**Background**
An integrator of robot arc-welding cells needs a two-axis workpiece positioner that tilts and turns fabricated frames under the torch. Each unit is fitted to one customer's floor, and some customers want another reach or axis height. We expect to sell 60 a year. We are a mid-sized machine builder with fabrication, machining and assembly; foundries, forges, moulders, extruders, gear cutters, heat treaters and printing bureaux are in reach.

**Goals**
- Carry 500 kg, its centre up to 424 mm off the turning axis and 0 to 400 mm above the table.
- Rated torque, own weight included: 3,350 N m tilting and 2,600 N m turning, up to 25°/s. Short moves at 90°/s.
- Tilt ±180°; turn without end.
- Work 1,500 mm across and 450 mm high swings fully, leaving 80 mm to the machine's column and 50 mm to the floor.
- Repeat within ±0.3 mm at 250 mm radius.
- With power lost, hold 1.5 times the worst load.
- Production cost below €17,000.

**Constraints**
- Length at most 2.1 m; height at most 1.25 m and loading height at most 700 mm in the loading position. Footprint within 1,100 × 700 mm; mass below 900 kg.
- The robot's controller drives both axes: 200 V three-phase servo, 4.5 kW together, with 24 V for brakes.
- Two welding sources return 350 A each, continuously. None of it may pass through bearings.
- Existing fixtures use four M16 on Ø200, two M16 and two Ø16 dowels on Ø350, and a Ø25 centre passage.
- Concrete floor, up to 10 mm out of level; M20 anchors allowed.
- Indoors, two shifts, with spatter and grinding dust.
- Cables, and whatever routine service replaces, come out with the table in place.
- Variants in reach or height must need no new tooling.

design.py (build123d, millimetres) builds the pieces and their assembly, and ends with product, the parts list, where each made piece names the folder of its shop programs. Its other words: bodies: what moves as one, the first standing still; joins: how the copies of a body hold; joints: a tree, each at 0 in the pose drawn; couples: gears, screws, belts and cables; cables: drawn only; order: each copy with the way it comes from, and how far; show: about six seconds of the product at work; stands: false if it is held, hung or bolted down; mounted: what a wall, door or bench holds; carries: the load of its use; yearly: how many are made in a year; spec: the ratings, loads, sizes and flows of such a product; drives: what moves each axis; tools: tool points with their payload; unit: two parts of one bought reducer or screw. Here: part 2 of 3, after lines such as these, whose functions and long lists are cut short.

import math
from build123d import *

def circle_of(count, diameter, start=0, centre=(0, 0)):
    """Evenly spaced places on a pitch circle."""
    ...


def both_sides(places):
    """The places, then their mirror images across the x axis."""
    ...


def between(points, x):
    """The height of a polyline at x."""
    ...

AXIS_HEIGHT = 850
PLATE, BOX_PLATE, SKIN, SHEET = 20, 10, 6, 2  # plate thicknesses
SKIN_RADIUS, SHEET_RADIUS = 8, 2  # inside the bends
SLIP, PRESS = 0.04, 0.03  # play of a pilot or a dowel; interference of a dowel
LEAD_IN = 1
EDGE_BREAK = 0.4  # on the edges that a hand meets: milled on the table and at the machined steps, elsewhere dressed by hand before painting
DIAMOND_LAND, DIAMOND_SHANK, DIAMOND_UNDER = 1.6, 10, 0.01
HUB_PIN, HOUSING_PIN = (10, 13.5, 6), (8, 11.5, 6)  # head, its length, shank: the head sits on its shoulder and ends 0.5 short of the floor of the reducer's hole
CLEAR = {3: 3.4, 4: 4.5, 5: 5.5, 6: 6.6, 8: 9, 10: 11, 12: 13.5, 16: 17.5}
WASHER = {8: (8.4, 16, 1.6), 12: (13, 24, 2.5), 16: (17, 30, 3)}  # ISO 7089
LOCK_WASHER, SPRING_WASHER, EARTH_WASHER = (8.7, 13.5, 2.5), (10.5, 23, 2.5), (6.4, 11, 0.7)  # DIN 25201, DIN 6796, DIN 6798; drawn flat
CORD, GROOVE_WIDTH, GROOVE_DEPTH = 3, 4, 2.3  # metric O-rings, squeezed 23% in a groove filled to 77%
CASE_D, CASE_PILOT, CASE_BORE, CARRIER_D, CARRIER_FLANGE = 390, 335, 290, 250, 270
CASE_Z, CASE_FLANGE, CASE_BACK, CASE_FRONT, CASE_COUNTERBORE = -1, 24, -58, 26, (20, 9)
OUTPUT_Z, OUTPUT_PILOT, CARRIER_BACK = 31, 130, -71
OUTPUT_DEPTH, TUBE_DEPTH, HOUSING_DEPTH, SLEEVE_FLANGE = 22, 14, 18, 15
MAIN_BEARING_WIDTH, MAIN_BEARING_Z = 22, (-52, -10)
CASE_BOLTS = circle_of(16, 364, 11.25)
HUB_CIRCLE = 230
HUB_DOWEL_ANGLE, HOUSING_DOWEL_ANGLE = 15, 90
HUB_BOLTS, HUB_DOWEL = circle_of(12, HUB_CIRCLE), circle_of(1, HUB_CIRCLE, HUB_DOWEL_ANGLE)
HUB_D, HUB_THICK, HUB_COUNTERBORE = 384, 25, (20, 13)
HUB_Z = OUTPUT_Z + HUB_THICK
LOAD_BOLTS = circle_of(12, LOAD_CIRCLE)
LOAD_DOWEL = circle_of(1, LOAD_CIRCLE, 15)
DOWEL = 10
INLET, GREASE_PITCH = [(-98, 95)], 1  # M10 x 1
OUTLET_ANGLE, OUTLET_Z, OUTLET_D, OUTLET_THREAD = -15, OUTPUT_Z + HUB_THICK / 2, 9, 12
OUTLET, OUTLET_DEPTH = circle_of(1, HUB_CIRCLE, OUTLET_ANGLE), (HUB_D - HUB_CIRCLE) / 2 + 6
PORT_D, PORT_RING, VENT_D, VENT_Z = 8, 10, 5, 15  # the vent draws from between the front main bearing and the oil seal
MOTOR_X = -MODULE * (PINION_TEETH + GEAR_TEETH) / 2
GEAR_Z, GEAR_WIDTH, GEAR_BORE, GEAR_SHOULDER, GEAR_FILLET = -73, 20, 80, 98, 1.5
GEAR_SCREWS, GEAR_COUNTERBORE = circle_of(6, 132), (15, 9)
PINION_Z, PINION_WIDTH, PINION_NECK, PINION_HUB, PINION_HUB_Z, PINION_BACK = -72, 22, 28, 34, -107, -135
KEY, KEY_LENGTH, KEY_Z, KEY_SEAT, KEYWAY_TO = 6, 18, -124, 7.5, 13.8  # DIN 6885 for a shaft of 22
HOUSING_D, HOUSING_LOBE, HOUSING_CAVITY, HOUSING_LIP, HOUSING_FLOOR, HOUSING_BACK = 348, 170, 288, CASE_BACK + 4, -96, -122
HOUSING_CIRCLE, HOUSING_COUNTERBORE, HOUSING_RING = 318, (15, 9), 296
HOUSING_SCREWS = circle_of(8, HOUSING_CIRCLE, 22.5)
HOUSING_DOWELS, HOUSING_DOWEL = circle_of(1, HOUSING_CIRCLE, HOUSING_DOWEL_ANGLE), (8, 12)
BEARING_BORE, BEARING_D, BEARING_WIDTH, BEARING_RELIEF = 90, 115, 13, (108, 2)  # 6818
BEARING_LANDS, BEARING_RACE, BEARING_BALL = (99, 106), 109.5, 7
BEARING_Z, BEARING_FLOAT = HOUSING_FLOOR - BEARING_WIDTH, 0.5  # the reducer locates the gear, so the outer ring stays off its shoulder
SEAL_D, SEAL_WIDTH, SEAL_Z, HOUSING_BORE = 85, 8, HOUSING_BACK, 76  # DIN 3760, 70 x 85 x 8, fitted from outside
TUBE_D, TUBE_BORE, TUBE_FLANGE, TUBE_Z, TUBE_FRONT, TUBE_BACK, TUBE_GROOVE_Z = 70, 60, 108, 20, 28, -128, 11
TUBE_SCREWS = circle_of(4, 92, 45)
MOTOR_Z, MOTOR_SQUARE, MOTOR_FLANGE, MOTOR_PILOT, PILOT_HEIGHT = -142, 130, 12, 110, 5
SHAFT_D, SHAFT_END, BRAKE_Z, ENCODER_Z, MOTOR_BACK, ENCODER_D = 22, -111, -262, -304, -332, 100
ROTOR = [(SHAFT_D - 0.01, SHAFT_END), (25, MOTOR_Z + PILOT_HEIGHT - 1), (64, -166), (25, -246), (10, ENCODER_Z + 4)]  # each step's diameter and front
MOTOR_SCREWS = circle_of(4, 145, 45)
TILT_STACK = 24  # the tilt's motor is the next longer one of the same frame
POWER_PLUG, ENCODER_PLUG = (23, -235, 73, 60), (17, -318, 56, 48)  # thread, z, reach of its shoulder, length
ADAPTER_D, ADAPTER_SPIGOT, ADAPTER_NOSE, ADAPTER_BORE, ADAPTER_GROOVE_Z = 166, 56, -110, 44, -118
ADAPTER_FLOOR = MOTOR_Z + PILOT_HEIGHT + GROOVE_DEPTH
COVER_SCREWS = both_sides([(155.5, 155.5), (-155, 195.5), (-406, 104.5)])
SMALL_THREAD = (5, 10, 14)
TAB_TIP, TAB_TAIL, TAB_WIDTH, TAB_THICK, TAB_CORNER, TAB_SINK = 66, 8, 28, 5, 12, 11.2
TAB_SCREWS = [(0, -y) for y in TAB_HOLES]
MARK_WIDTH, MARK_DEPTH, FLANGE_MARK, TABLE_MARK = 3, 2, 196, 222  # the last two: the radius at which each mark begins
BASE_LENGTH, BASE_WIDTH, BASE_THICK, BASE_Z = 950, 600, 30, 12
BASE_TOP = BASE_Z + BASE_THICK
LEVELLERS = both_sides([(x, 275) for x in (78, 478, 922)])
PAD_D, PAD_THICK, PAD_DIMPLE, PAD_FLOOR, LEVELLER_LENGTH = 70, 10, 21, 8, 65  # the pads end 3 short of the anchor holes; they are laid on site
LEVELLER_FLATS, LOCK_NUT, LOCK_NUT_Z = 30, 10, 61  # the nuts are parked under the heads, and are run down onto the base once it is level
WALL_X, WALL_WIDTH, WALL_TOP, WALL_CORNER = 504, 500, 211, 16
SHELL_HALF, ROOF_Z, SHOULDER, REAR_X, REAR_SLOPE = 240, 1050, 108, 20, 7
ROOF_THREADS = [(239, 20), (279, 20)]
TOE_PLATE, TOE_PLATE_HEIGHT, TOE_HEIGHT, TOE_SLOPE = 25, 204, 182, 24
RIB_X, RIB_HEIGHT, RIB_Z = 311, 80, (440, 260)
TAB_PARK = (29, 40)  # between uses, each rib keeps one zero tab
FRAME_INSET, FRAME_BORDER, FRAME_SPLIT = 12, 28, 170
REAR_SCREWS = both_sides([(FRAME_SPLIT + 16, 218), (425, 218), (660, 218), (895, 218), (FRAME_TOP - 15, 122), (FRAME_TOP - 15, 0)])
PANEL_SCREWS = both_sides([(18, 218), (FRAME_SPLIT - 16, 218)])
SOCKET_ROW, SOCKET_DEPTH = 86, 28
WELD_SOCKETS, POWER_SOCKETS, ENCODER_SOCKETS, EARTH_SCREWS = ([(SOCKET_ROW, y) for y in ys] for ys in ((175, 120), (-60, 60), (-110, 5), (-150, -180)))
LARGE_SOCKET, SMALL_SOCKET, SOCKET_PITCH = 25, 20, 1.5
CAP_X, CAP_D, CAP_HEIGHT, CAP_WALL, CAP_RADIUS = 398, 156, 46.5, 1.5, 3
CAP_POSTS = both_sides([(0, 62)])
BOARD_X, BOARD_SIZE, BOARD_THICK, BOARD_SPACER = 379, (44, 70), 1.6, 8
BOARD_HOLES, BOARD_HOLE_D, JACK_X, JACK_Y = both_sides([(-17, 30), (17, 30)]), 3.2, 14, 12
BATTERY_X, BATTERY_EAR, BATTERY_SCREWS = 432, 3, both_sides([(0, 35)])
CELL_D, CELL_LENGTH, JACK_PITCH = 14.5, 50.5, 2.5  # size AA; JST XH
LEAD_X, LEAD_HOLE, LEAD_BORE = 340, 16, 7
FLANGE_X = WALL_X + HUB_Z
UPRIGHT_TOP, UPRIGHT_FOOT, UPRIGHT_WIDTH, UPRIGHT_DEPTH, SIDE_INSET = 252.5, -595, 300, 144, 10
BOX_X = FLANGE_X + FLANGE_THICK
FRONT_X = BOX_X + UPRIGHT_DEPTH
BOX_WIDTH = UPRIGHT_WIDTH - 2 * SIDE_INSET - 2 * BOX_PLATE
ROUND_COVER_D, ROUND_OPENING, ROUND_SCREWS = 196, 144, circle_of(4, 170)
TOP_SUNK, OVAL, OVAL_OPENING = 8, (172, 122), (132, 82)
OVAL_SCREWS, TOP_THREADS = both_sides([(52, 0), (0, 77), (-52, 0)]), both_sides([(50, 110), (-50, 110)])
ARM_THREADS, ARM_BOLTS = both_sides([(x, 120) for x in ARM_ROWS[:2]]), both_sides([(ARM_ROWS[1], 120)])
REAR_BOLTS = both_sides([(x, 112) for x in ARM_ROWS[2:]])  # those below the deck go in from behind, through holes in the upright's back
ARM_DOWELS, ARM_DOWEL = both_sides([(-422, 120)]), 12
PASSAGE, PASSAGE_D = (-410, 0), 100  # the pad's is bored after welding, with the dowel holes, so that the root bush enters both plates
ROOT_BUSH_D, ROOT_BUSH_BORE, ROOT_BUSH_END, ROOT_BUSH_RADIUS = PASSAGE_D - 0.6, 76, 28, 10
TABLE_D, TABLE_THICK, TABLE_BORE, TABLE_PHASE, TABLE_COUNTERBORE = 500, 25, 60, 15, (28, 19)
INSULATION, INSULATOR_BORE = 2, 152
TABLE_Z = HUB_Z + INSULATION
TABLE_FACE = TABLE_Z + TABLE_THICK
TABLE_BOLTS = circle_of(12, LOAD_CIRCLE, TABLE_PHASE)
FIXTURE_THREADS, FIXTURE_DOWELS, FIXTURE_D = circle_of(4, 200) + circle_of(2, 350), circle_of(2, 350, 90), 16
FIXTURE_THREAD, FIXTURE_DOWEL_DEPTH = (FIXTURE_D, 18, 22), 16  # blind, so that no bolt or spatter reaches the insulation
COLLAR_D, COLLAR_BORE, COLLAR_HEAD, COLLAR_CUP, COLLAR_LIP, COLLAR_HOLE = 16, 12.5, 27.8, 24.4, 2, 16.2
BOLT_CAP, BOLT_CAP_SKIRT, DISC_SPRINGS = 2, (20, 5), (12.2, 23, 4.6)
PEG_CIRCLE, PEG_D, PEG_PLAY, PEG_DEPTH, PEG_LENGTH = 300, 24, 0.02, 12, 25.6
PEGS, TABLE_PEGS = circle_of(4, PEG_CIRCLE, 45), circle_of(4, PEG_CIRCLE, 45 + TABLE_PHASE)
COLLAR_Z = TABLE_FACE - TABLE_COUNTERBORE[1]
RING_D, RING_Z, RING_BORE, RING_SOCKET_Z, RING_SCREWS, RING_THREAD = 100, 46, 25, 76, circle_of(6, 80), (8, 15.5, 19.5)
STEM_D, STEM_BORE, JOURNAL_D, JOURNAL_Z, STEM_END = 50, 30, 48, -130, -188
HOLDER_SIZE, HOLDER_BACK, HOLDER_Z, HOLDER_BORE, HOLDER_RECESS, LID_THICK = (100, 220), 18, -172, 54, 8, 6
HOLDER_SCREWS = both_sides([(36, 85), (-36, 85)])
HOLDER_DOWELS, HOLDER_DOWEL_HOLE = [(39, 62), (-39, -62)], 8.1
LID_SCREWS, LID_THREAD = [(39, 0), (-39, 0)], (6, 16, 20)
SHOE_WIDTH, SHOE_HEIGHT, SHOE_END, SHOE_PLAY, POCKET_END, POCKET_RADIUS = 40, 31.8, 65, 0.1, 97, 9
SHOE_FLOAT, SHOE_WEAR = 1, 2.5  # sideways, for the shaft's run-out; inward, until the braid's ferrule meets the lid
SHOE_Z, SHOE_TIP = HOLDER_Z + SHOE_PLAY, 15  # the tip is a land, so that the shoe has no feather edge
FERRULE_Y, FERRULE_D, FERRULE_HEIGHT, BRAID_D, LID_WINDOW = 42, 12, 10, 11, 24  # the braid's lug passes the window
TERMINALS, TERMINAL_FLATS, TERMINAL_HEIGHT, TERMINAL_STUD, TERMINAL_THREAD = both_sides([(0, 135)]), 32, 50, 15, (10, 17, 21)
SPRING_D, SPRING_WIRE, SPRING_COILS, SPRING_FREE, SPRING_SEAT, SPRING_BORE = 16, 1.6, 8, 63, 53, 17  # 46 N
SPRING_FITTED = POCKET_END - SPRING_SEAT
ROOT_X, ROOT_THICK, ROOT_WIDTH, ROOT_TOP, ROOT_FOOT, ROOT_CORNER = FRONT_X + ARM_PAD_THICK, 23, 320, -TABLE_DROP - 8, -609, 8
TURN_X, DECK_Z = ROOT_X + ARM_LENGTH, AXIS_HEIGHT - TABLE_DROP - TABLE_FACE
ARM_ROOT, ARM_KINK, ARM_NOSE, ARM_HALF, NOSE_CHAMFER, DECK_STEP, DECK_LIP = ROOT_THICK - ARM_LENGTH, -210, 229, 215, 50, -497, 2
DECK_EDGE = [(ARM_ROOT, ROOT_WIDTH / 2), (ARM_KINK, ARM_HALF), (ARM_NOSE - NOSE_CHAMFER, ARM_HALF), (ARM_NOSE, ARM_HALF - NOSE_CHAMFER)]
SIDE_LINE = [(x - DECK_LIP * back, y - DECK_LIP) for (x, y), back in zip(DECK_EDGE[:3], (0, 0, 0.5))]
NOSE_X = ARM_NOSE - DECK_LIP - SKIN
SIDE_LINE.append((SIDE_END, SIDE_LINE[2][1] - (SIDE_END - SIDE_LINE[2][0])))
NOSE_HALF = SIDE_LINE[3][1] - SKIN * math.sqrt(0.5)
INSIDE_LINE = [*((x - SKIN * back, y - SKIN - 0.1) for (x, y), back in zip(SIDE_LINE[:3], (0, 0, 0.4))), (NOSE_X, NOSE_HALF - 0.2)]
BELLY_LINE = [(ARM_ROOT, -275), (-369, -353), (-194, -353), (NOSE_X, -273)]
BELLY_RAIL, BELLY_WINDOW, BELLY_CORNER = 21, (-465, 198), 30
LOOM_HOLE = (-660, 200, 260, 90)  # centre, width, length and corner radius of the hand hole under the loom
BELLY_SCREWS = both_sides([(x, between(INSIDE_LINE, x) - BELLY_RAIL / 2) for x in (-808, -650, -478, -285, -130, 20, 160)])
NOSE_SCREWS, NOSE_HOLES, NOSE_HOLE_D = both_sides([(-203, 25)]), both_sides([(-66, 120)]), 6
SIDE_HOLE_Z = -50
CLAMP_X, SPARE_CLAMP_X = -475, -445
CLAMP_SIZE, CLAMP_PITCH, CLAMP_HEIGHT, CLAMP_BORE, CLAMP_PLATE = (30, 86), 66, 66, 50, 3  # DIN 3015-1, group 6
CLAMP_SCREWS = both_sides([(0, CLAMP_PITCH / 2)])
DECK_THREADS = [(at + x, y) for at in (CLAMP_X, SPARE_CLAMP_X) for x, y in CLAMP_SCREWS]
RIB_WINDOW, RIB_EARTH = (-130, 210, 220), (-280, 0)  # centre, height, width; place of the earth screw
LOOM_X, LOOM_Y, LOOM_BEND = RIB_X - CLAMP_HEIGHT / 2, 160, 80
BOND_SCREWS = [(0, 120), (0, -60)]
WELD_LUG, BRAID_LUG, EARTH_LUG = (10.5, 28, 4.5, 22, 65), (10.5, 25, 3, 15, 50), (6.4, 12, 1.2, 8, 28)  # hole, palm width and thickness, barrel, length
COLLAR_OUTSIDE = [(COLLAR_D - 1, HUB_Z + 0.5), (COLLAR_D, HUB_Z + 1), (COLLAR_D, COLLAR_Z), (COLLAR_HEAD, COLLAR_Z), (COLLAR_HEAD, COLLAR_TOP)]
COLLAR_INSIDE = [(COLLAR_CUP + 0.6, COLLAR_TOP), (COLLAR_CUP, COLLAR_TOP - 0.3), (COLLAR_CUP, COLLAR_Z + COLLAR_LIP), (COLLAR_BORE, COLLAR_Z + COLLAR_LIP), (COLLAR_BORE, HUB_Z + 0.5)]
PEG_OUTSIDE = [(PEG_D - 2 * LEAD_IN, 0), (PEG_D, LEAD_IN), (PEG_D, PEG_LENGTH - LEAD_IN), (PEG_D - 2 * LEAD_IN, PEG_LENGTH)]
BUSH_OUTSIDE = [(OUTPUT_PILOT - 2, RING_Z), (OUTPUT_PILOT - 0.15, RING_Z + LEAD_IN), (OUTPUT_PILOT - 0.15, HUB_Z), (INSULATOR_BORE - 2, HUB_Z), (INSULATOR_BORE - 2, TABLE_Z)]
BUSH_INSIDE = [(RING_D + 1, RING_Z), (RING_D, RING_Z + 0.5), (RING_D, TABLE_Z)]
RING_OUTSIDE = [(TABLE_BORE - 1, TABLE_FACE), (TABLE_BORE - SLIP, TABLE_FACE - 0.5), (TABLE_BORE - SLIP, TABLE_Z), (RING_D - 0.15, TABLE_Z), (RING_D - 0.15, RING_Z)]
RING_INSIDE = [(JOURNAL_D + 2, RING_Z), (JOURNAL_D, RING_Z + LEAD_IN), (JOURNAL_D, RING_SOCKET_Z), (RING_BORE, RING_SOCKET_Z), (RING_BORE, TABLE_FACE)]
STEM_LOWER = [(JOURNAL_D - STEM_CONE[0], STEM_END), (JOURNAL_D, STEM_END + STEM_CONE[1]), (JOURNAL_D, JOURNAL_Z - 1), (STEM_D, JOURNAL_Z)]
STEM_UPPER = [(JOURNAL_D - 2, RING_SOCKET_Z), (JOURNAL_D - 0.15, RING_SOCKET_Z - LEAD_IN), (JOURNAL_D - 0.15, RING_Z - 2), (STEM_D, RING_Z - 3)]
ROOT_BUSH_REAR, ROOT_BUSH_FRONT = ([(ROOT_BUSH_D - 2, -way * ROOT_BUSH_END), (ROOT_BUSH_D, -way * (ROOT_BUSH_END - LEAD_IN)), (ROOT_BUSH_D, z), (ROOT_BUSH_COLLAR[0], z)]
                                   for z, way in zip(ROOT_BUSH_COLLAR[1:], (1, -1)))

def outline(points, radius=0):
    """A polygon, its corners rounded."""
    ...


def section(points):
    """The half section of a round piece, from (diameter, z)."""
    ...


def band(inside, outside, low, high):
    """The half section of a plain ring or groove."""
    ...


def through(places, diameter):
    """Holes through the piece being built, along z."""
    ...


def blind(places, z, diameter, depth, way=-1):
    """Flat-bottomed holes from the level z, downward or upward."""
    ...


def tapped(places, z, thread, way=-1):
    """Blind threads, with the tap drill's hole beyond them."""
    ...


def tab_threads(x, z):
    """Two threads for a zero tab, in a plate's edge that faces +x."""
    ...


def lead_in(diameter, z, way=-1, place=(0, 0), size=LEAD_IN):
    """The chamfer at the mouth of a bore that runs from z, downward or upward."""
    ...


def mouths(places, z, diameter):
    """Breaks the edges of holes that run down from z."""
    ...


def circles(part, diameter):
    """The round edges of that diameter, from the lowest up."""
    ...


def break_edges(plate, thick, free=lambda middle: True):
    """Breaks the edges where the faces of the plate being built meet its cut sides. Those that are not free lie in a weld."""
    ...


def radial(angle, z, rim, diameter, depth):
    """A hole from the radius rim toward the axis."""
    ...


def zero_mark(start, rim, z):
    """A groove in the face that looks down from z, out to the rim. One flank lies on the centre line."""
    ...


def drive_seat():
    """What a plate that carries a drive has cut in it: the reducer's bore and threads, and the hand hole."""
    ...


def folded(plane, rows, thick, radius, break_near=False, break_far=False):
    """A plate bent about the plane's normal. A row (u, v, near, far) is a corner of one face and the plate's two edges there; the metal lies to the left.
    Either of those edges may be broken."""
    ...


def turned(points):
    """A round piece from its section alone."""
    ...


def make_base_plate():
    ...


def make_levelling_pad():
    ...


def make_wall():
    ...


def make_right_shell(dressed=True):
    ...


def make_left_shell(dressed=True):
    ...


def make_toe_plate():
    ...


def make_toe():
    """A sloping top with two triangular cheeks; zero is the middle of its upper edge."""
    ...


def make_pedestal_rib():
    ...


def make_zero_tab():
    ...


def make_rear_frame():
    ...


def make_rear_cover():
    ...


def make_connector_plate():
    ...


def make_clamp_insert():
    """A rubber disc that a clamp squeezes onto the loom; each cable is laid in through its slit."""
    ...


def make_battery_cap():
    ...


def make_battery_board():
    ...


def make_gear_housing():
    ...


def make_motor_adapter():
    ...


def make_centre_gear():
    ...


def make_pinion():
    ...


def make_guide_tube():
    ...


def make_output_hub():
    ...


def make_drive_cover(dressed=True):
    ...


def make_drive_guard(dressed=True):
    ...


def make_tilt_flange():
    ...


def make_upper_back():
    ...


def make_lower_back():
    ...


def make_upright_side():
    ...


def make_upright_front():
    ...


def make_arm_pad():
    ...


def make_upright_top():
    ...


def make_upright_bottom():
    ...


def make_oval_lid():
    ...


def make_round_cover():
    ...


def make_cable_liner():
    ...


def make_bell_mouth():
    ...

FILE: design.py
def make_root_bush():
    with BuildPart() as bush:
        revolve(section([*ROOT_BUSH_REAR, *ROOT_BUSH_FRONT[::-1], (ROOT_BUSH_BORE, ROOT_BUSH_END), (ROOT_BUSH_BORE, -ROOT_BUSH_END)]), Axis.Z)
        fillet(circles(bush, ROOT_BUSH_BORE), ROOT_BUSH_RADIUS)
    return bush.part


# ---------------------------------------------------------------- arm
def make_root_flange():
    half = ROOT_WIDTH / 2
    with BuildPart() as flange:
        extrude(outline(both_sides([(ROOT_TOP, half - ROOT_CORNER), (ROOT_TOP - ROOT_CORNER, half), (ROOT_FOOT, half)])), ROOT_THICK)
        break_edges(flange, ROOT_THICK)
        through([PASSAGE], PASSAGE_D)
        through(ARM_BOLTS, CLEAR[16])
        through(REAR_BOLTS, 16)
        through(ARM_DOWELS, ARM_DOWEL + SLIP)
    return flange.part


def make_drive_deck():
    """One plate from root to nose. Its outer end is faced for the reducer and its cover, which leaves a step across it."""
    with BuildPart() as deck:
        extrude(outline(both_sides(DECK_EDGE[::-1])), -PLATE)
        extrude(outline(both_sides([(ARM_NOSE, ARM_HALF), (DECK_STEP, ARM_HALF)])), CASE_Z, mode=Mode.SUBTRACT)
        break_edges(deck, PLATE, lambda middle: middle.X > ARM_ROOT + 1)
        drive_seat()
        tapped(COVER_SCREWS, CASE_Z, SMALL_THREAD)
        through(DECK_THREADS, 6)
        tab_threads(ARM_NOSE, -PLATE / 2)
    return deck.part


def make_left_arm_side(dressed=True):
    stations = sorted(x for x, _ in SIDE_LINE + BELLY_LINE[1:3])
    with BuildPart() as side:
        add(folded(Plane.XY, [(x, -between(SIDE_LINE, x), between(BELLY_LINE, x) - SHEET, -PLATE) for x in stations], SKIN, SKIN_RADIUS, break_near=dressed))
        if dressed:
            break_edges(side, SKIN, lambda middle: middle.X > NOSE_X - SKIN)
        with Locations(Plane.XZ.offset(ARM_HALF - DECK_LIP) * Pos(0, SIDE_HOLE_Z)):
            Hole(NOSE_HOLE_D / 2)
    return side.part


def make_right_arm_side(dressed=True):
    with BuildPart() as side:
        add(make_left_arm_side(dressed))
        mirror(about=Plane.XZ, mode=Mode.REPLACE)
    return side.part


def make_nose():
    with BuildPart() as nose:
        extrude(outline(both_sides([(-PLATE, NOSE_HALF), (BELLY_LINE[-1][1] - SHEET, NOSE_HALF)])), SKIN)
        break_edges(nose, SKIN, lambda middle: middle.X < -PLATE - 1 and (middle.Z > 1 or abs(middle.Y) < 1))
        through(NOSE_SCREWS, 6)
        through(NOSE_HOLES, NOSE_HOLE_D)
    return nose.part


def make_arm_rib():
    x = DECK_STEP - SKIN / 2
    half, foot = between(INSIDE_LINE, x), between(BELLY_LINE, x) + SKIN + 0.2
    with BuildPart() as rib:
        extrude(outline(both_sides([(-PLATE, half), (foot, half)]), 10), SKIN)
        with BuildSketch():
            with Locations((RIB_WINDOW[0] - 5, 0)):
                RectangleRounded(*RIB_WINDOW[1:], 30)
        extrude(amount=SKIN, mode=Mode.SUBTRACT)
        through([RIB_EARTH], 6)
    return rib.part


def belly_rows(start, end, inset):
    """Rows of a plate that follows the belly from start to end, drawn in from the arm's sides."""
    stations = sorted({start, end, *(x for x, _ in INSIDE_LINE + BELLY_LINE if start < x < end)})
    return [(x, between(BELLY_LINE, x), inset - between(INSIDE_LINE, x), between(INSIDE_LINE, x) - inset) for x in stations]


def belly_places(places=BELLY_SCREWS):
    """The belly's screws, or other places, on the frame's underside, z pointing out of the arm."""
    slope = lambda x: between(BELLY_LINE, x + 1) - between(BELLY_LINE, x)
    return [Plane((x, y, between(BELLY_LINE, x)), x_dir=(0, 1, 0), z_dir=(slope(x), 0, -1)).location for x, y in places]


def make_left_belly_frame():
    """A rail, with half of the strap at the nose and half of the floor that closes the arm's root against twist."""
    with BuildPart() as frame:
        add(folded(Plane.XZ, belly_rows(ARM_ROOT, NOSE_X, 0), SKIN, SKIN_RADIUS))
        add(folded(Plane.XZ, belly_rows(*BELLY_WINDOW, BELLY_RAIL), SKIN, SKIN_RADIUS), mode=Mode.SUBTRACT)
        corners = frame.edges(Select.LAST).filter_by(lambda edge: abs(edge.length - SKIN) < 0.01).group_by(Axis.X)
        fillet(corners[0] + corners[-2] + corners[-1], BELLY_CORNER)
        with BuildSketch(*belly_places([(LOOM_HOLE[0], 0)])):
            RectangleRounded(*LOOM_HOLE[1:])
        extrude(amount=-SKIN, mode=Mode.SUBTRACT)
        with Locations(*belly_places()):
            Hole(3, SKIN + 1)
        split(bisect_by=Plane.XZ)
    return frame.part


def make_right_belly_frame():
    with BuildPart() as frame:
        add(make_left_belly_frame())
        mirror(about=Plane.XZ, mode=Mode.REPLACE)
    return frame.part


def make_belly_cover(dressed=True):
    with BuildPart() as cover:
        add(folded(Plane.XZ, belly_rows(ARM_ROOT + 3, NOSE_X - 3, 2)[::-1], SHEET, SHEET_RADIUS, break_near=dressed, break_far=dressed))
        if dressed:
            break_edges(cover, SHEET, lambda middle: abs(middle.Y) < 1)
        with Locations(*belly_places()):
            Hole(CLEAR[6] / 2, SHEET + 1)
    return cover.part


# ---------------------------------------------------------------- table and weld return
def make_table():
    with BuildPart() as table:
        revolve(band(TABLE_BORE, TABLE_D, TABLE_Z, TABLE_FACE), Axis.Z)
        chamfer(table.faces().sort_by(Axis.Z)[-1].outer_wire().edges(), LEAD_IN)
        chamfer(table.faces().sort_by(Axis.Z)[0].outer_wire().edges(), EDGE_BREAK)
        lead_in(TABLE_BORE, TABLE_Z, 1)
        through(TABLE_BOLTS, COLLAR_HOLE)
        blind(TABLE_BOLTS, TABLE_FACE, *TABLE_COUNTERBORE)
        tapped(FIXTURE_THREADS, TABLE_FACE, FIXTURE_THREAD)
        blind(FIXTURE_DOWELS, TABLE_FACE, FIXTURE_D, FIXTURE_DOWEL_DEPTH)
        mouths([(0, 0)], TABLE_FACE, TABLE_BORE)
        mouths(TABLE_BOLTS, TABLE_FACE, TABLE_COUNTERBORE[0])
        mouths(FIXTURE_THREADS + FIXTURE_DOWELS, TABLE_FACE, FIXTURE_D)
        tapped(RING_SCREWS, TABLE_Z, RING_THREAD, 1)
        blind(TABLE_PEGS, TABLE_Z, PEG_D + PEG_PLAY, PEG_DEPTH, 1)
        extrude(zero_mark(TABLE_MARK, TABLE_D / 2, TABLE_Z), MARK_DEPTH, mode=Mode.SUBTRACT)
    return table.part


def make_insulating_disc():
    with BuildPart() as disc:
        revolve(band(INSULATOR_BORE, HUB_D, HUB_Z, TABLE_Z), Axis.Z)
        through(TABLE_BOLTS, COLLAR_D + 0.5)
        through(TABLE_PEGS, PEG_D + 0.5)
    return disc.part


def make_insulating_collar():
    return turned(COLLAR_OUTSIDE + COLLAR_INSIDE)


def make_insulating_peg():
    return turned([(0, 0), *PEG_OUTSIDE, (0, PEG_LENGTH)])


def make_centring_bush():
    return turned(BUSH_OUTSIDE + BUSH_INSIDE[::-1])


def make_current_ring():
    with BuildPart() as ring:
        revolve(section(RING_OUTSIDE + RING_INSIDE), Axis.Z)
        through(RING_SCREWS, CLEAR[8])
    return ring.part


def make_current_shaft():
    return turned([*STEM_LOWER, *STEM_UPPER[::-1], (STEM_BORE, RING_SOCKET_Z), (STEM_BORE, STEM_END)])


def make_shoe_holder():
    with BuildPart() as holder:
        with BuildSketch(Plane.XY.offset(HOLDER_Z)):
            Rectangle(*HOLDER_SIZE)
        extrude(amount=HOUSING_BACK - HOLDER_Z)
        with BuildSketch(Plane.XY.offset(HOLDER_Z)):
            RectangleRounded(SHOE_WIDTH + 2 * SHOE_FLOAT, 2 * POCKET_END, POCKET_RADIUS)
        extrude(amount=HOUSING_BACK - HOLDER_BACK - HOLDER_Z, mode=Mode.SUBTRACT)
        through([(0, 0)], HOLDER_BORE)
        blind([(0, 0)], HOUSING_BACK, HOUSING_BORE, HOLDER_RECESS)
        through(HOLDER_SCREWS, CLEAR[8])
        blind(HOLDER_DOWELS, HOUSING_BACK, HOLDER_DOWEL_HOLE, HOUSING_DOWEL[1])
        tapped(LID_SCREWS, HOLDER_Z, LID_THREAD, 1)
    return holder.part


def make_holder_lid():
    with BuildPart() as lid:
        with BuildSketch(Plane.XY.offset(HOLDER_Z)):
            RectangleRounded(*HOLDER_SIZE, 3)
        extrude(amount=-LID_THICK)
        through([(0, 0)], HOLDER_BORE)
        with BuildSketch(Plane.XY.offset(HOLDER_Z)):
            with Locations(*both_sides([(0, FERRULE_Y - FERRULE_D / 2 - SHOE_WEAR + LID_WINDOW / 2)])):
                RectangleRounded(LID_WINDOW, LID_WINDOW, 5)
        extrude(amount=-LID_THICK, mode=Mode.SUBTRACT)
        through(HOLDER_SCREWS, CLEAR[8])
        through(LID_SCREWS, CLEAR[6])
    return lid.part


def make_shoe_spring():
    return plain_ring(SPRING_D - 2 * SPRING_WIRE, SPRING_D, 0, SPRING_FITTED)


# ---------------------------------------------------------------- bought parts
def plain_ring(inside, outside, low, high):
    return turned([(inside, low), (outside, low), (outside, high), (inside, high)])


def make_current_shoe():
    """Zero is on the shaft's axis, at the brush's underside."""
    with BuildPart() as shoe:
        extrude(outline([(SHOE_WIDTH / 2, SHOE_TIP), (SHOE_WIDTH / 2, SHOE_END), (-SHOE_WIDTH / 2, SHOE_END), (-SHOE_WIDTH / 2, SHOE_TIP)]), SHOE_HEIGHT)
        through([(0, 0)], JOURNAL_D)
        with Locations((0, FERRULE_Y, -FERRULE_HEIGHT / 2)):
            Cylinder(FERRULE_D / 2, FERRULE_HEIGHT)
        with Locations((0, (SPRING_SEAT + SHOE_END) / 2, SHOE_HEIGHT / 2)):
            Cylinder(SPRING_BORE / 2, SHOE_END - SPRING_SEAT, rotation=(90, 0, 0), mode=Mode.SUBTRACT)
    return shoe.part


def make_terminal():
    with BuildPart() as terminal:
        add(make_hex_fitting(10, TERMINAL_STUD, TERMINAL_FLATS, TERMINAL_HEIGHT))
        blind([(0, 0)], TERMINAL_HEIGHT, 10, TERMINAL_THREAD[1])
    return terminal.part


def make_bolt_cap():
    """Drawn free: its skirt is larger than the cup."""
    (bore, length), skirt = BOLT_CAP_SKIRT, COLLAR_CUP + 0.4
    return turned([(0, 0), (0, BOLT_CAP), (COLLAR_HEAD, BOLT_CAP), (COLLAR_HEAD, 0), (skirt, 0), (skirt, 1 - length), (skirt - 1, -length), (bore, -length), (bore, 0)])


def make_reducer_case():
    pilot, flange = CASE_PILOT - SLIP, CASE_Z + CASE_FLANGE
    with BuildPart() as case:
        revolve(section([(CASE_BORE, CASE_BACK), (pilot - 1, CASE_BACK), (pilot, CASE_BACK + 0.5), (pilot, CASE_Z),
                         (CASE_D, CASE_Z), (CASE_D, flange), (pilot, flange), (pilot, CASE_FRONT), (CASE_BORE, CASE_FRONT)]), Axis.Z)
        revolve(band(CARRIER_D + 1, CASE_BORE, MAIN_BEARING_Z[0] + MAIN_BEARING_WIDTH, MAIN_BEARING_Z[1]), Axis.Z)
        through(CASE_BOLTS, CLEAR[12])
        blind(CASE_BOLTS, flange, *CASE_COUNTERBORE)
        blind(HOUSING_SCREWS, CASE_BACK, 8, HOUSING_DEPTH, 1)
        blind(HOUSING_DOWELS, CASE_BACK, HOUSING_PIN[0] + SLIP, HOUSING_DOWEL[1], 1)
    return case.part


def make_inner_ring():
    with BuildPart() as ring:
        revolve(band(BEARING_BORE, BEARING_LANDS[0], 0, BEARING_WIDTH), Axis.Z)
        revolve(band(BEARING_LANDS[0], BEARING_RACE, (BEARING_WIDTH - BEARING_BALL) / 2, (BEARING_WIDTH + BEARING_BALL) / 2), Axis.Z)
    return ring.part

def make_outer_ring():
    with BuildPart() as ring:
        revolve(band(BEARING_LANDS[1], BEARING_D, 0, BEARING_WIDTH), Axis.Z)
        revolve(band(BEARING_LANDS[1], BEARING_RACE + 0.1, (BEARING_WIDTH - BEARING_BALL - 0.1) / 2, (BEARING_WIDTH + BEARING_BALL + 0.1) / 2), Axis.Z, mode=Mode.SUBTRACT)
    return ring.part


def make_main_bearing():
    return plain_ring(CARRIER_D + 0.1, CASE_BORE, 0, MAIN_BEARING_WIDTH)


def make_output_seal():
    return plain_ring(CARRIER_FLANGE + 0.1, CASE_BORE, CASE_FRONT - SEAL_WIDTH, CASE_FRONT)


def make_reducer_output():
    """The carrier: its two flanges hold the main bearings between them."""
    pilot, nose, well, rear = OUTPUT_PILOT - SLIP, OUTPUT_Z + 5, TUBE_FLANGE + 2, GEAR_Z + SLEEVE_FLANGE + 1
    low, high = MAIN_BEARING_Z[0] - SLIP, MAIN_BEARING_Z[1] + MAIN_BEARING_WIDTH + SLIP
    waist = [(CARRIER_FLANGE, low), (CARRIER_D, low), (CARRIER_D, high), (CARRIER_FLANGE, high)]
    outside = [(CARRIER_FLANGE, CARRIER_BACK), *waist, (CARRIER_FLANGE, OUTPUT_Z), (pilot, OUTPUT_Z), (pilot, nose - 0.5), (pilot - 1, nose)]
    inside = [(well, nose), (well, TUBE_Z), (TUBE_D + SLIP, TUBE_Z), (TUBE_D + SLIP, 0), (BEARING_BORE, 0), (BEARING_BORE, rear), (156, rear), (156, CARRIER_BACK)]
    with BuildPart() as carrier:
        revolve(section(outside + inside), Axis.Z)
        revolve(band(TUBE_D, TUBE_D + 2 * GROOVE_DEPTH, TUBE_GROOVE_Z, TUBE_GROOVE_Z + GROOVE_WIDTH), Axis.Z, mode=Mode.SUBTRACT)
        blind(HUB_BOLTS, OUTPUT_Z, 12, OUTPUT_DEPTH)
        blind(HUB_DOWEL, OUTPUT_Z, HUB_PIN[0] + SLIP, 14)
        blind(TUBE_SCREWS, TUBE_Z, 6, TUBE_DEPTH)
        through(OUTLET, PORT_D)
        radial(OUTLET_ANGLE, VENT_Z, CARRIER_FLANGE / 2, VENT_D, (CARRIER_FLANGE - HUB_CIRCLE) / 2)
    return carrier.part


def make_reducer_input():
    bore, pilot, journal, flange = TUBE_D + 4, GEAR_BORE - SLIP, BEARING_BORE - 0.1, GEAR_Z + SLEEVE_FLANGE
    with BuildPart() as sleeve:
        revolve(section([(bore, GEAR_Z - 6), (pilot, GEAR_Z - 6), (pilot, GEAR_Z), (154, GEAR_Z), (154, flange), (journal, flange), (journal, -1), (bore, -1)]), Axis.Z)
        through(GEAR_SCREWS, 8)
    return sleeve.part


def motor_section(z):
    """The motor's square body, hollowed at the corners for its screws."""
    with BuildSketch(Plane.XY.offset(z)) as sketch:
        Rectangle(MOTOR_SQUARE, MOTOR_SQUARE)
        with Locations(*circle_of(4, 175, 45)):
            RectangleRounded(40, 40, 10, mode=Mode.SUBTRACT)
    return sketch.sketch


def receptacle(plug):
    """A threaded receptacle on the motor's -x side."""
    thread, z, reach, _ = plug
    for diameter, end in ((thread + 6, reach), (thread, reach + 12)):
        with Locations((-end, 0, z)):
            Cylinder(diameter / 2, end - 40, rotation=(0, 90, 0), align=(Align.CENTER, Align.CENTER, Align.MIN))


def make_motor_stator(longer=0):
    with BuildPart() as stator:
        with BuildSketch(Plane.XY.offset(MOTOR_Z)):
            RectangleRounded(MOTOR_SQUARE, MOTOR_SQUARE, 10)
        extrude(amount=-MOTOR_FLANGE)
        extrude(motor_section(MOTOR_Z), BRAKE_Z - longer - MOTOR_Z)
        revolve(band(0, MOTOR_PILOT - SLIP, MOTOR_Z, MOTOR_Z + PILOT_HEIGHT), Axis.Z)
        receptacle(POWER_PLUG)
        blind([(0, 0)], MOTOR_Z + PILOT_HEIGHT, ROTOR[1][0] + 0.1, MOTOR_Z + PILOT_HEIGHT - BRAKE_Z + longer)
        blind([(0, 0)], ROTOR[2][1] + 1, ROTOR[2][0] + 1, ROTOR[2][1] - ROTOR[3][1] + longer + 2)
        through(MOTOR_SCREWS, CLEAR[8])
    return stator.part


def make_motor_brake():
    with BuildPart() as brake:
        extrude(motor_section(BRAKE_Z), ENCODER_Z - BRAKE_Z)
        blind([(0, 0)], BRAKE_Z, ROTOR[3][0] + 0.1, BRAKE_Z - ENCODER_Z)
    return brake.part


def make_motor_encoder():
    with BuildPart() as encoder:
        revolve(section([(0, MOTOR_BACK), (ENCODER_D - 4, MOTOR_BACK), (ENCODER_D, MOTOR_BACK + 2), (ENCODER_D, ENCODER_Z), (0, ENCODER_Z)]), Axis.Z)
        receptacle(ENCODER_PLUG)
        blind([(0, 0)], ENCODER_Z, ROTOR[4][0] + 0.1, 20)
    return encoder.part


def key_outline():
    with BuildSketch(Plane.YZ.offset(KEY_SEAT)) as sketch:
        with Locations((0, KEY_Z)):
            SlotOverall(KEY_LENGTH, KEY, rotation=90)
    return sketch.sketch


def make_motor_rotor(longer=0):
    levels = [z for _, z in ROTOR[:3]] + [z - longer for z in (ROTOR[3][1], ROTOR[4][1], ENCODER_Z - 18)]
    with BuildPart() as rotor:
        for (diameter, _), front, back in zip(ROTOR, levels, levels[1:]):
            revolve(band(0, diameter, back, front), Axis.Z)
        extrude(key_outline(), KEY, mode=Mode.SUBTRACT)
        blind([(0, 0)], SHAFT_END, 8, 19)
    return rotor.part


def make_key():
    with BuildPart() as key:
        extrude(key_outline(), KEY)
    return key.part


def make_lip_seal():
    """Drawn free: its jacket is larger than the seat, its lip smaller than the tube."""
    top, jacket, lip = SEAL_Z + SEAL_WIDTH, SEAL_D + 0.3, TUBE_D - 0.6
    return turned([(jacket, SEAL_Z), (jacket, top), (SEAL_D - 4, top), (SEAL_D - 4, SEAL_Z + 2),
                   (TUBE_D + 5, SEAL_Z + 2), (TUBE_D + 4, top - 1), (lip, top - 1), (lip, top - 3), (TUBE_D + 2, SEAL_Z)])


def make_o_ring(bore):
    with BuildPart() as ring:
        Torus((bore + CORD) / 2, CORD / 2)
    return ring.part


def make_plug(plug):
    """A straight circular plug with its coupling nut's mouth at zero, drawn without its key and contacts"""
    thread, _, _, length = plug
    return turned([(0, 12), (thread, 12), (thread, 0), (thread + 5, 0), (thread + 5, 22), (thread + 2, 22), (thread + 2, length - 10), (thread - 3, length), (0, length)])


def make_hex_fitting(thread, shank, flats, height, top=()):
    """A hexagon on a threaded shank, with a round body above it."""
    with BuildPart() as fitting:
        with BuildSketch():
            RegularPolygon(flats / 2, 6, major_radius=False)
        extrude(amount=height)
        revolve(band(0, thread, -shank, 0), Axis.Z)
        if top:
            revolve(section([(0, height), *top, (0, top[-1][1])]), Axis.Z)
    return fitting.part


def make_socket(thread, barrel, bore):
    """A panel socket with a hexagon, drawn without its key and contacts"""
    with BuildPart() as socket:
        add(make_hex_fitting(thread, 10, thread + 7, 5, [(barrel, 5), (barrel, 24)]))
        revolve(band(0, thread - 4, -SOCKET_DEPTH, 0), Axis.Z)
        blind([(0, 0)], 24, bore, 16)
    return socket.part


def make_spacer(thread, flats, height):
    with BuildPart() as spacer:
        add(make_hex_fitting(thread, SKIN, flats, height))
        blind([(0, 0)], height, thread, min(2.5 * thread, height - 2))
    return spacer.part


def make_lug(lug):
    """A tube lug: its palm lies on z = 0, its barrel points along +x."""
    hole, width, thick, barrel, length = lug
    with BuildPart() as part:
        with BuildSketch():
            Circle(width / 2)
            Rectangle(length / 2, width, align=(Align.MIN, Align.CENTER))
        extrude(amount=thick)
        with Locations((length * 0.7, 0, barrel / 2 + 0.2)):
            Cylinder(barrel / 2, length * 0.6, rotation=(0, 90, 0))
        through([(0, 0)], hole)
    return part.part


def make_clamp_half():
    """Zero is on the loom's axis."""
    with BuildPart() as half:
        Box(*CLAMP_SIZE, CLAMP_HEIGHT / 2, align=(Align.CENTER, Align.CENTER, Align.MIN))
        Cylinder(CLAMP_BORE / 2, CLAMP_SIZE[0], rotation=(0, 90, 0), mode=Mode.SUBTRACT)
        through(CLAMP_SCREWS, CLEAR[6])
    return half.part


def make_clamp_plate():
    with BuildPart() as plate:
        Box(*CLAMP_SIZE, CLAMP_PLATE, align=(Align.CENTER, Align.CENTER, Align.MIN))
        through(CLAMP_SCREWS, CLEAR[6])
    return plate.part


def make_battery():
    """Two cells side by side in a sleeve."""
    with BuildPart() as pack:
        with BuildSketch(Plane.XZ):
            SlotOverall(2 * CELL_D, CELL_D, align=(Align.CENTER, Align.MIN))
        extrude(amount=CELL_LENGTH / 2, both=True)
    return pack.part


def make_battery_clip():
    with BuildPart() as clip:
        with BuildSketch():
            RectangleRounded(2 * CELL_D + 4, 82, 4)
        extrude(amount=BATTERY_EAR)
        with BuildSketch(Plane.XY.offset(BATTERY_EAR)):
            Rectangle(2 * CELL_D + 4, CELL_LENGTH + 5)
            Rectangle(2 * CELL_D, CELL_LENGTH + 1, mode=Mode.SUBTRACT)
        extrude(amount=11)
        through(BATTERY_SCREWS, CLEAR[4])
    return clip.part


def make_grommet():
    lip = LEAD_HOLE + 4
    return turned([(LEAD_BORE, 2), (lip, 2), (lip, 0), (LEAD_HOLE, 0), (LEAD_HOLE, -SKIN), (lip, -SKIN), (lip, -SKIN - 2), (LEAD_BORE, -SKIN - 2)])


def make_socket_screw(size, length, head, key):
    """A screw with a hexagon socket in a head of the given section."""
    with BuildPart() as screw:
        revolve(section([(0, -length), (size, -length), (size, 0), *head, (0, head[-1][1])]), Axis.Z)
        with BuildSketch(Plane.XY.offset(head[-1][1])):
            RegularPolygon(key / 2, 6, major_radius=False)
        extrude(amount=-0.55 * head[-1][1], mode=Mode.SUBTRACT)
    return screw.part


def make_cap_screw(size, length):
    """ISO 4762"""
    head, key = {3: (5.5, 2.5), 4: (7, 3), 6: (10, 5), 8: (13, 6), 10: (16, 8), 12: (18, 10), 16: (24, 14)}[size]
    return make_socket_screw(size, length, [(head, 0), (head, 0.9 * size), (head - 0.2 * size, size)], key)


def make_button_screw(size, length):
    """ISO 7380"""
    head, key = {5: (9.5, 3), 6: (10.5, 4)}[size]
    return make_socket_screw(size, length, [(head, 0), (head, 0.08 * size), (0.8 * head, 0.36 * size), (0.5 * head, 0.55 * size)], key)


def make_low_screw(length):
    """DIN 7984, M12"""
    return make_socket_screw(12, length, [(18, 0), (18, 6.2), (16.4, 7)], 8)


def make_sunk_screw(length):
    """ISO 10642, M5; zero is on top of its head."""
    with BuildPart() as screw:
        revolve(section([(0, -length), (5, -length), (5, (5 - TAB_SINK) / 2), (TAB_SINK, 0), (0, 0)]), Axis.Z)
        with BuildSketch():
            RegularPolygon(1.5, 6, major_radius=False)
        extrude(amount=-1.9, mode=Mode.SUBTRACT)
    return screw.part


def make_hex_bolt(size, length):
    """ISO 4017"""
    return make_hex_fitting(size, length, *{6: (10, 4), 10: (16, 6.4), 20: (LEVELLER_FLATS, 12.5)}[size])


def make_lock_nut():
    """ISO 4035, M20"""
    with BuildPart() as nut:
        with BuildSketch():
            RegularPolygon(LEVELLER_FLATS / 2, 6, major_radius=False)
        extrude(amount=LOCK_NUT)
        through([(0, 0)], 20)
    return nut.part


def make_washer(size):
    return plain_ring(*WASHER[size][:2], 0, WASHER[size][2])


def make_dowel(size, length):
    """ISO 2338"""
    return turned([(0, 0), (size - 1.5, 0), (size, 1), (size, length - 1), (size - 1.5, length), (0, length)])


def make_diamond_pin(size, length, shank):
    """Zero is on the shoulder, with the round shank below it. The head is relieved on four flats, and has its two lands on the y axis."""
    head, flank = size - DIAMOND_UNDER, math.tan(math.radians(30))
    apex = (math.sqrt(head ** 2 - DIAMOND_LAND ** 2) + DIAMOND_LAND / flank) / 2
    with BuildPart() as pin:
        revolve(section([(0, -DIAMOND_SHANK), (shank - 1.5, -DIAMOND_SHANK), (shank, 1 - DIAMOND_SHANK), (shank, 0),
                         (head, 0), (head, length - 1), (head - 1.5, length), (0, length)]), Axis.Z)
        with BuildSketch():
            Rectangle(size + 1, size + 1)
            Polygon(*both_sides([(apex * flank, 0), (0, apex), (-apex * flank, 0)]), align=None, mode=Mode.SUBTRACT)
        extrude(amount=length, mode=Mode.SUBTRACT)
    return pin.part


# ---------------------------------------------------------------- where things stand
SITE = Rot(0, 0, -90)
FLIP = Rot(180, 0, 0)


def facing(x, z=AXIS_HEIGHT, y=0):
    """A place square to the tilt axis: its x points up, its z toward the table."""
    return Plane((x, y, z), x_dir=(0, 0, 1), z_dir=(1, 0, 0)).location


def pattern(frames, places, z, turn=Location()):
    """A hole pattern's places at the level z of each frame."""
    return [frame * Pos(x, y, z) * turn for frame in frames for x, y in places]


TILT, TURN = facing(WALL_X), Pos(TURN_X, 0, DECK_Z)
DRIVES = [TILT, TURN]
OUTPUTS = [TILT, TURN * Rot(0, 0, TABLE_PHASE)]
MOTORS = [drive * Pos(MOTOR_X, 0, 0) for drive in DRIVES]
ROTORS = [motor * Rot(0, 0, 180) for motor in MOTORS]
MOTOR_TAILS = [MOTORS[0] * Pos(0, 0, -TILT_STACK), MOTORS[1]]
POWER_PLUGS, ENCODER_PLUGS = ([frame * Pos(-reach, 0, z) * Rot(0, -90, 0) for frame in frames] for frames, (_, z, reach, _) in ((MOTORS, POWER_PLUG), (MOTOR_TAILS, ENCODER_PLUG)))
COVERS = [TILT, TURN * Pos(0, 0, CASE_Z)]
TABS = [facing(RIB_X, z) * Pos(*TAB_PARK) * Rot(0, 180, 0) for z in RIB_Z]
REAR = Pos(REAR_X + FRAME_INSET, 0, BASE_TOP) * Rot(0, REAR_SLOPE - 90, 0)
PANEL = REAR * Pos(0, 0, SKIN)
ROOF = Pos(0, 0, ROOF_Z)
CAP, BOARD, BATTERY = (ROOF * Pos(x, 0, 0) for x in (CAP_X, BOARD_X, BATTERY_X))
UPRIGHT_LID = Pos(BOX_X + UPRIGHT_DEPTH / 2, 0, AXIS_HEIGHT + UPRIGHT_TOP - TOP_SUNK)
UPRIGHT_SIDES = [Plane((BOX_X, y, AXIS_HEIGHT + UPRIGHT_FOOT), x_dir=(0, 0, 1), z_dir=(0, 1, 0)).location for y in (BOX_WIDTH / 2, -BOX_WIDTH / 2 - BOX_PLATE)]
NOSE, ARM_RIB = facing(TURN_X + NOSE_X, DECK_Z), facing(TURN_X + DECK_STEP - SKIN / 2, DECK_Z)
CLAMPS = [facing(RIB_X, RIB_Z[0], LOOM_Y) * FLIP, TURN * Pos(CLAMP_X, 0, -PLATE) * FLIP]
INSERTS = [Pos(LOOM_X, LOOM_Y, RIB_Z[0]), TURN * Plane((CLAMP_X, 0, -PLATE - CLAMP_HEIGHT / 2), x_dir=(0, 1, 0), z_dir=(1, 0, 0)).location]
SHOES = [TURN * Pos(0, 0, SHOE_Z) * Rot(0, 0, angle) for angle in (0, 180)]
POSTS = pattern([TURN], TERMINALS, HOUSING_BACK, FLIP)
WELD_LUGS, BRAID_LUGS = ([post * Pos(0, 0, TERMINAL_HEIGHT + z) * Rot(0, 0, angle) for post in POSTS] for z, angle in ((0, 180), (WELD_LUG[2], 0)))
WASHER_Z = COLLAR_Z + COLLAR_LIP
EARTH_LUGS = [PANEL * Pos(*EARTH_SCREWS[0], 0) * FLIP, *(facing(RIB_X, RIB_Z[1]) * Pos(*place) * Rot(0, 0, angle) * FLIP for place, angle in zip(BOND_SCREWS, (180, 0))),
              ARM_RIB * Pos(*RIB_EARTH, SKIN) * Rot(0, 0, -60)]
EARTH_SEATS = [*(lug * Pos(0, 0, EARTH_LUG[2]) for lug in EARTH_LUGS), PANEL * Pos(*EARTH_SCREWS[1], SKIN)]

if __name__ == "__main__":
    pad, leveller, pedestal_rib, upright_side = make_levelling_pad(), make_hex_bolt(20, LEVELLER_LENGTH), make_pedestal_rib(), make_upright_side()
    case, main_bearing, output_seal, lock_nut, tab, tab_screw = make_reducer_case(), make_main_bearing(), make_output_seal(), make_lock_nut(), make_zero_tab(), make_sunk_screw(12)
    carrier, sleeve, tube, hub, cover, guard = make_reducer_output(), make_reducer_input(), make_guide_tube(), make_output_hub(), make_drive_cover(), make_drive_guard()
    gear, pinion, key, housing, adapter, lip_seal = make_centre_gear(), make_pinion(), make_key(), make_gear_housing(), make_motor_adapter(), make_lip_seal()
    bell, terminal, braid_lug, table_bolt, bolt_cap = make_bell_mouth(), make_terminal(), make_lug(BRAID_LUG), make_low_screw(35), make_bolt_cap()
    inner_ring, outer_ring = make_inner_ring(), make_outer_ring()
    port_ring, housing_ring, tube_ring, adapter_ring, motor_ring = (make_o_ring(bore) for bore in (PORT_RING, HOUSING_RING, 69, 51, 104))
    nipple, grease_plug = make_hex_fitting(10, 5.5, 11, 3, [(5, 3), (5, 6.5), (6.5, 7.5), (6.5, 9.5), (4, 10.5)]), make_hex_fitting(10, 8, 7, 4.5)
    power_plug, encoder_plug, weld_lug, earth_lug, clamp = make_plug(POWER_PLUG), make_plug(ENCODER_PLUG), make_lug(WELD_LUG), make_lug(EARTH_LUG), make_clamp_half()
    weld_socket, power_socket, encoder_socket = make_socket(LARGE_SOCKET, 30, 13), make_socket(LARGE_SOCKET, 23, 19), make_socket(SMALL_SOCKET, 17, 14)
    collar, shoe, spring, post, spacer = make_insulating_collar(), make_current_shoe(), make_shoe_spring(), make_spacer(5, 8, CAP_HEIGHT - CAP_WALL), make_spacer(3, 5.5, BOARD_SPACER)
    cap = {size: make_cap_screw(*size) for size in ((3, 6), (4, 8), (6, 20), (6, 80), (8, 25), (8, 45), (8, 70), (12, 30), (12, 35), (12, 45), (16, 45))}
    button = {size: make_button_screw(*size) for size in ((5, 10), (6, 6), (6, 8), (6, 10), (6, 12))}
    washer = {size: make_washer(size) for size in WASHER}
    dowel = {size: make_dowel(size, length) for size, length in ((HOUSING_DOWEL[0], 20), (DOWEL, 24), (ARM_DOWEL, 40))}
    housing_pin, hub_pin = make_diamond_pin(*HOUSING_PIN), make_diamond_pin(*HUB_PIN)
    lock_washer, spring_washer, earth_washer, disc_springs = (plain_ring(bore, rim, 0, thick) for bore, rim, thick in (LOCK_WASHER, SPRING_WASHER, EARTH_WASHER, DISC_SPRINGS))
    lug_bolt, earth_bolt, peg, clamp_plate, insert = make_hex_bolt(10, 25), make_hex_bolt(6, 8), make_insulating_peg(), make_clamp_plate(), make_clamp_insert()
    assembly = Compound(children=[
        Pos(0, 0, BASE_Z) * make_base_plate(),  # Base plate-1
        *[Pos(x, y, 0) * pad for x, y in LEVELLERS],  # Levelling pad
        *[Pos(x, y, PAD_FLOOR + LEVELLER_LENGTH) * leveller for x, y in LEVELLERS],  # Levelling screw
        *[Pos(x, y, LOCK_NUT_Z) * lock_nut for x, y in LEVELLERS],  # Lock nut
        TILT * make_wall(),  # Wall-1
        Location() * make_right_shell(),  # Right shell-1
        Location() * make_left_shell(),  # Left shell-1
        facing(WALL_X, BASE_TOP) * make_toe_plate(),  # Toe plate-1
        Pos(WALL_X + TOE_PLATE, 0, BASE_TOP + TOE_HEIGHT) * make_toe(),  # Toe-1
        *[facing(RIB_X, z) * pedestal_rib for z in RIB_Z],  # Pedestal rib
        *[place * tab for place in TABS],  # Zero tab
        *[place * tab_screw for place in pattern(TABS, TAB_SCREWS, TAB_THICK)],  # Tab screw
        REAR * make_rear_frame(),  # Rear frame-1
        PANEL * make_rear_cover(),  # Rear cover-1
        *[place * button[6, 8] for place in pattern([PANEL], REAR_SCREWS, SHEET)],  # Rear screw
        PANEL * make_connector_plate(),  # Connector plate-1
        *[place * button[6, 12] for place in pattern([PANEL], PANEL_SCREWS, SKIN)],  # Panel screw
        *[place * weld_socket for place in pattern([PANEL], WELD_SOCKETS, SKIN)],  # Weld socket
        *[place * power_socket for place in pattern([PANEL], POWER_SOCKETS, SKIN)],  # Power socket
        *[place * encoder_socket for place in pattern([PANEL], ENCODER_SOCKETS, SKIN)],  # Encoder socket
        *[place * earth_lug for place in EARTH_LUGS],  # Earth lug
        *[place * earth_washer for place in EARTH_SEATS],  # Earth washer
        *[place * Pos(0, 0, EARTH_WASHER[2]) * earth_bolt for place in EARTH_SEATS],  # Earth screw
        *[place * Pos(0, 0, CLAMP_HEIGHT / 2) * turn * clamp for place in CLAMPS for turn in (FLIP, Location())],  # Clamp half
        *[place * insert for place in INSERTS],  # Clamp insert
        *[place * Pos(0, 0, CLAMP_HEIGHT) * clamp_plate for place in CLAMPS],  # Clamp plate
        *[place * cap[6, 80] for place in pattern(CLAMPS, CLAMP_SCREWS, CLAMP_HEIGHT + CLAMP_PLATE)],  # Clamp screw
        CAP * Pos(0, 0, CAP_HEIGHT) * FLIP * make_battery_cap(),  # Battery cap-1
        *[place * post for place in pattern([CAP], CAP_POSTS, 0)],  # Cap post
        *[place * button[5, 10] for place in pattern([CAP], CAP_POSTS, CAP_HEIGHT)],  # Cap screw
        BOARD * Pos(0, 0, BOARD_SPACER) * make_battery_board(),  # Battery board-1
        *[place * spacer for place in pattern([BOARD], BOARD_HOLES, 0)],  # Board spacer
        *[place * cap[3, 6] for place in pattern([BOARD], BOARD_HOLES, BOARD_SPACER + BOARD_THICK)],  # Board screw
        BATTERY * make_battery_clip(),  # Battery clip-1
        BATTERY * Pos(0, 0, BATTERY_EAR) * make_battery(),  # Battery-1
        *[place * cap[4, 8] for place in pattern([BATTERY], BATTERY_SCREWS, BATTERY_EAR)],  # Battery screw
        ROOF * Pos(LEAD_X, 0, 0) * make_grommet(),  # Grommet-1
        *[place * button[6, 6] for place in pattern([ROOF], [(x, -y) for x, y in ROOF_THREADS], 0) + pattern([NOSE], NOSE_SCREWS, SKIN)],  # Blanking screw
        *[drive * case for drive in DRIVES],  # Reducer case
        *[drive * Pos(0, 0, z) * main_bearing for drive in DRIVES for z in MAIN_BEARING_Z],  # Reducer main bearing
        *[drive * output_seal for drive in DRIVES],  # Reducer oil seal
        *[output * carrier for output in OUTPUTS],  # Reducer output
        *[drive * sleeve for drive in DRIVES],  # Reducer input
        *[place * cap[12, 35] for place in pattern(DRIVES, CASE_BOLTS, CASE_Z + CASE_FLANGE - CASE_COUNTERBORE[1])],  # Case bolt
        *[output * tube for output in OUTPUTS],  # Guide tube
        *[output * Pos(0, 0, TUBE_GROOVE_Z + GROOVE_WIDTH / 2) * tube_ring for output in OUTPUTS],  # Tube O-ring
        *[place * cap[6, 20] for place in pattern(OUTPUTS, TUBE_SCREWS, TUBE_FRONT)],  # Tube screw
        *[output * hub for output in OUTPUTS],  # Output hub
        *[place * port_ring for place in pattern(OUTPUTS, OUTLET, OUTPUT_Z + GROOVE_DEPTH / 2)],  # Port O-ring
        *[output * Rot(0, 0, OUTLET_ANGLE) * Pos(HUB_D / 2, 0, OUTLET_Z) * Rot(0, 90, 0) * grease_plug for output in OUTPUTS],  # Grease plug
        *[place * hub_pin for place in pattern(OUTPUTS, HUB_DOWEL, OUTPUT_Z, Rot(0, 0, HUB_DOWEL_ANGLE) * FLIP)],  # Hub dowel
        *[place * cap[12, 30] for place in pattern(OUTPUTS, HUB_BOLTS, HUB_Z - HUB_COUNTERBORE[1])],  # Hub bolt
        *[drive * gear for drive in DRIVES],  # Centre gear
        *[place * cap[8, 25] for place in pattern(DRIVES, GEAR_SCREWS, GEAR_Z - GEAR_WIDTH + GEAR_COUNTERBORE[1], FLIP)],  # Gear screw
        *[drive * housing for drive in DRIVES],  # Gear housing
        *[drive * Pos(0, 0, BEARING_Z) * inner_ring for drive in DRIVES],  # Bearing inner ring
        *[drive * Pos(0, 0, BEARING_Z) * outer_ring for drive in DRIVES],  # Bearing outer ring
        *[drive * lip_seal for drive in DRIVES],  # Lip seal
        *[drive * Pos(0, 0, CASE_BACK - GROOVE_DEPTH / 2) * housing_ring for drive in DRIVES],  # Housing O-ring
        *[place * housing_pin for place in pattern(DRIVES, HOUSING_DOWELS, CASE_BACK, Rot(0, 0, HOUSING_DOWEL_ANGLE))],  # Housing dowel
        *[place * cap[8, 70] for place in pattern(DRIVES, HOUSING_SCREWS, HOUSING_BACK + HOUSING_COUNTERBORE[1], FLIP)],  # Housing screw
        *[place * nipple for place in pattern(DRIVES, INLET, HOUSING_BACK, FLIP)],  # Grease nipple
        *[motor * adapter for motor in MOTORS],  # Motor adapter
        *[motor * Pos(0, 0, ADAPTER_GROOVE_Z + GROOVE_WIDTH / 2) * adapter_ring for motor in MOTORS],  # Adapter O-ring
        *[motor * Pos(0, 0, ADAPTER_FLOOR - GROOVE_DEPTH / 2) * motor_ring for motor in MOTORS],  # Motor O-ring
        MOTORS[0] * make_motor_stator(TILT_STACK),  # Tilt motor stator-1
        ROTORS[0] * make_motor_rotor(TILT_STACK),  # Tilt motor rotor-1
        MOTOR_TAILS[0] * make_motor_brake(),  # Tilt motor brake-1
        MOTOR_TAILS[0] * make_motor_encoder(),  # Tilt motor encoder-1
        MOTORS[1] * make_motor_stator(),  # Motor stator-1
        ROTORS[1] * make_motor_rotor(),  # Motor rotor-1
        MOTOR_TAILS[1] * make_motor_brake(),  # Motor brake-1
        MOTOR_TAILS[1] * make_motor_encoder(),  # Motor encoder-1
        *[place * key for place in ROTORS],  # Motor key
        *[place * pinion for place in ROTORS],  # Pinion
        *[place * Pos(0, 0, PINION_Z - GEAR_COUNTERBORE[1]) * lock_washer for place in ROTORS],  # Lock washer
        *[place * Pos(0, 0, PINION_Z - GEAR_COUNTERBORE[1] + LOCK_WASHER[2]) * cap[8, 45] for place in ROTORS],  # Draw bolt
        *[place * cap[8, 45] for place in pattern(MOTORS, MOTOR_SCREWS, MOTOR_Z - MOTOR_FLANGE, FLIP)],  # Motor screw
        *[place * power_plug for place in POWER_PLUGS],  # Power plug
        *[place * encoder_plug for place in ENCODER_PLUGS],  # Encoder plug
        *[place * cover for place in COVERS],  # Drive cover
        *[place * guard for place in COVERS],  # Drive guard
        *[place * button[5, 10] for place in pattern(COVERS, COVER_SCREWS, SHEET)],  # Cover screw
        facing(FLANGE_X) * make_tilt_flange(),  # Tilt flange-1
        TILT * Pos(*LOAD_DOWEL[0], HUB_Z - 12) * dowel[DOWEL],  # Flange dowel-1
        *[place * cap[12, 45] for place in pattern([facing(BOX_X)], LOAD_BOLTS, 0)],  # Flange bolt
        facing(BOX_X) * make_upper_back(),  # Upper back-1
        facing(BOX_X) * make_lower_back(),  # Lower back-1
        *[place * upright_side for place in UPRIGHT_SIDES],  # Upright side
        facing(FRONT_X) * make_upright_front(),  # Upright front-1
        facing(FRONT_X) * make_arm_pad(),  # Arm pad-1
        UPRIGHT_LID * make_upright_top(),  # Upright top-1
        Pos(BOX_X + UPRIGHT_DEPTH / 2, 0, AXIS_HEIGHT + UPRIGHT_FOOT + TOP_SUNK) * make_upright_bottom(),  # Upright bottom-1
        UPRIGHT_LID * make_oval_lid(),  # Oval lid-1
        facing(FRONT_X + BOX_PLATE) * make_round_cover(),  # Round cover-1
        *[place * button[6, 10] for place in pattern([UPRIGHT_LID], OVAL_SCREWS, SHEET) + pattern([facing(FRONT_X + BOX_PLATE)], ROUND_SCREWS, SHEET)],  # Lid screw
        TILT * make_cable_liner(),  # Cable liner-1
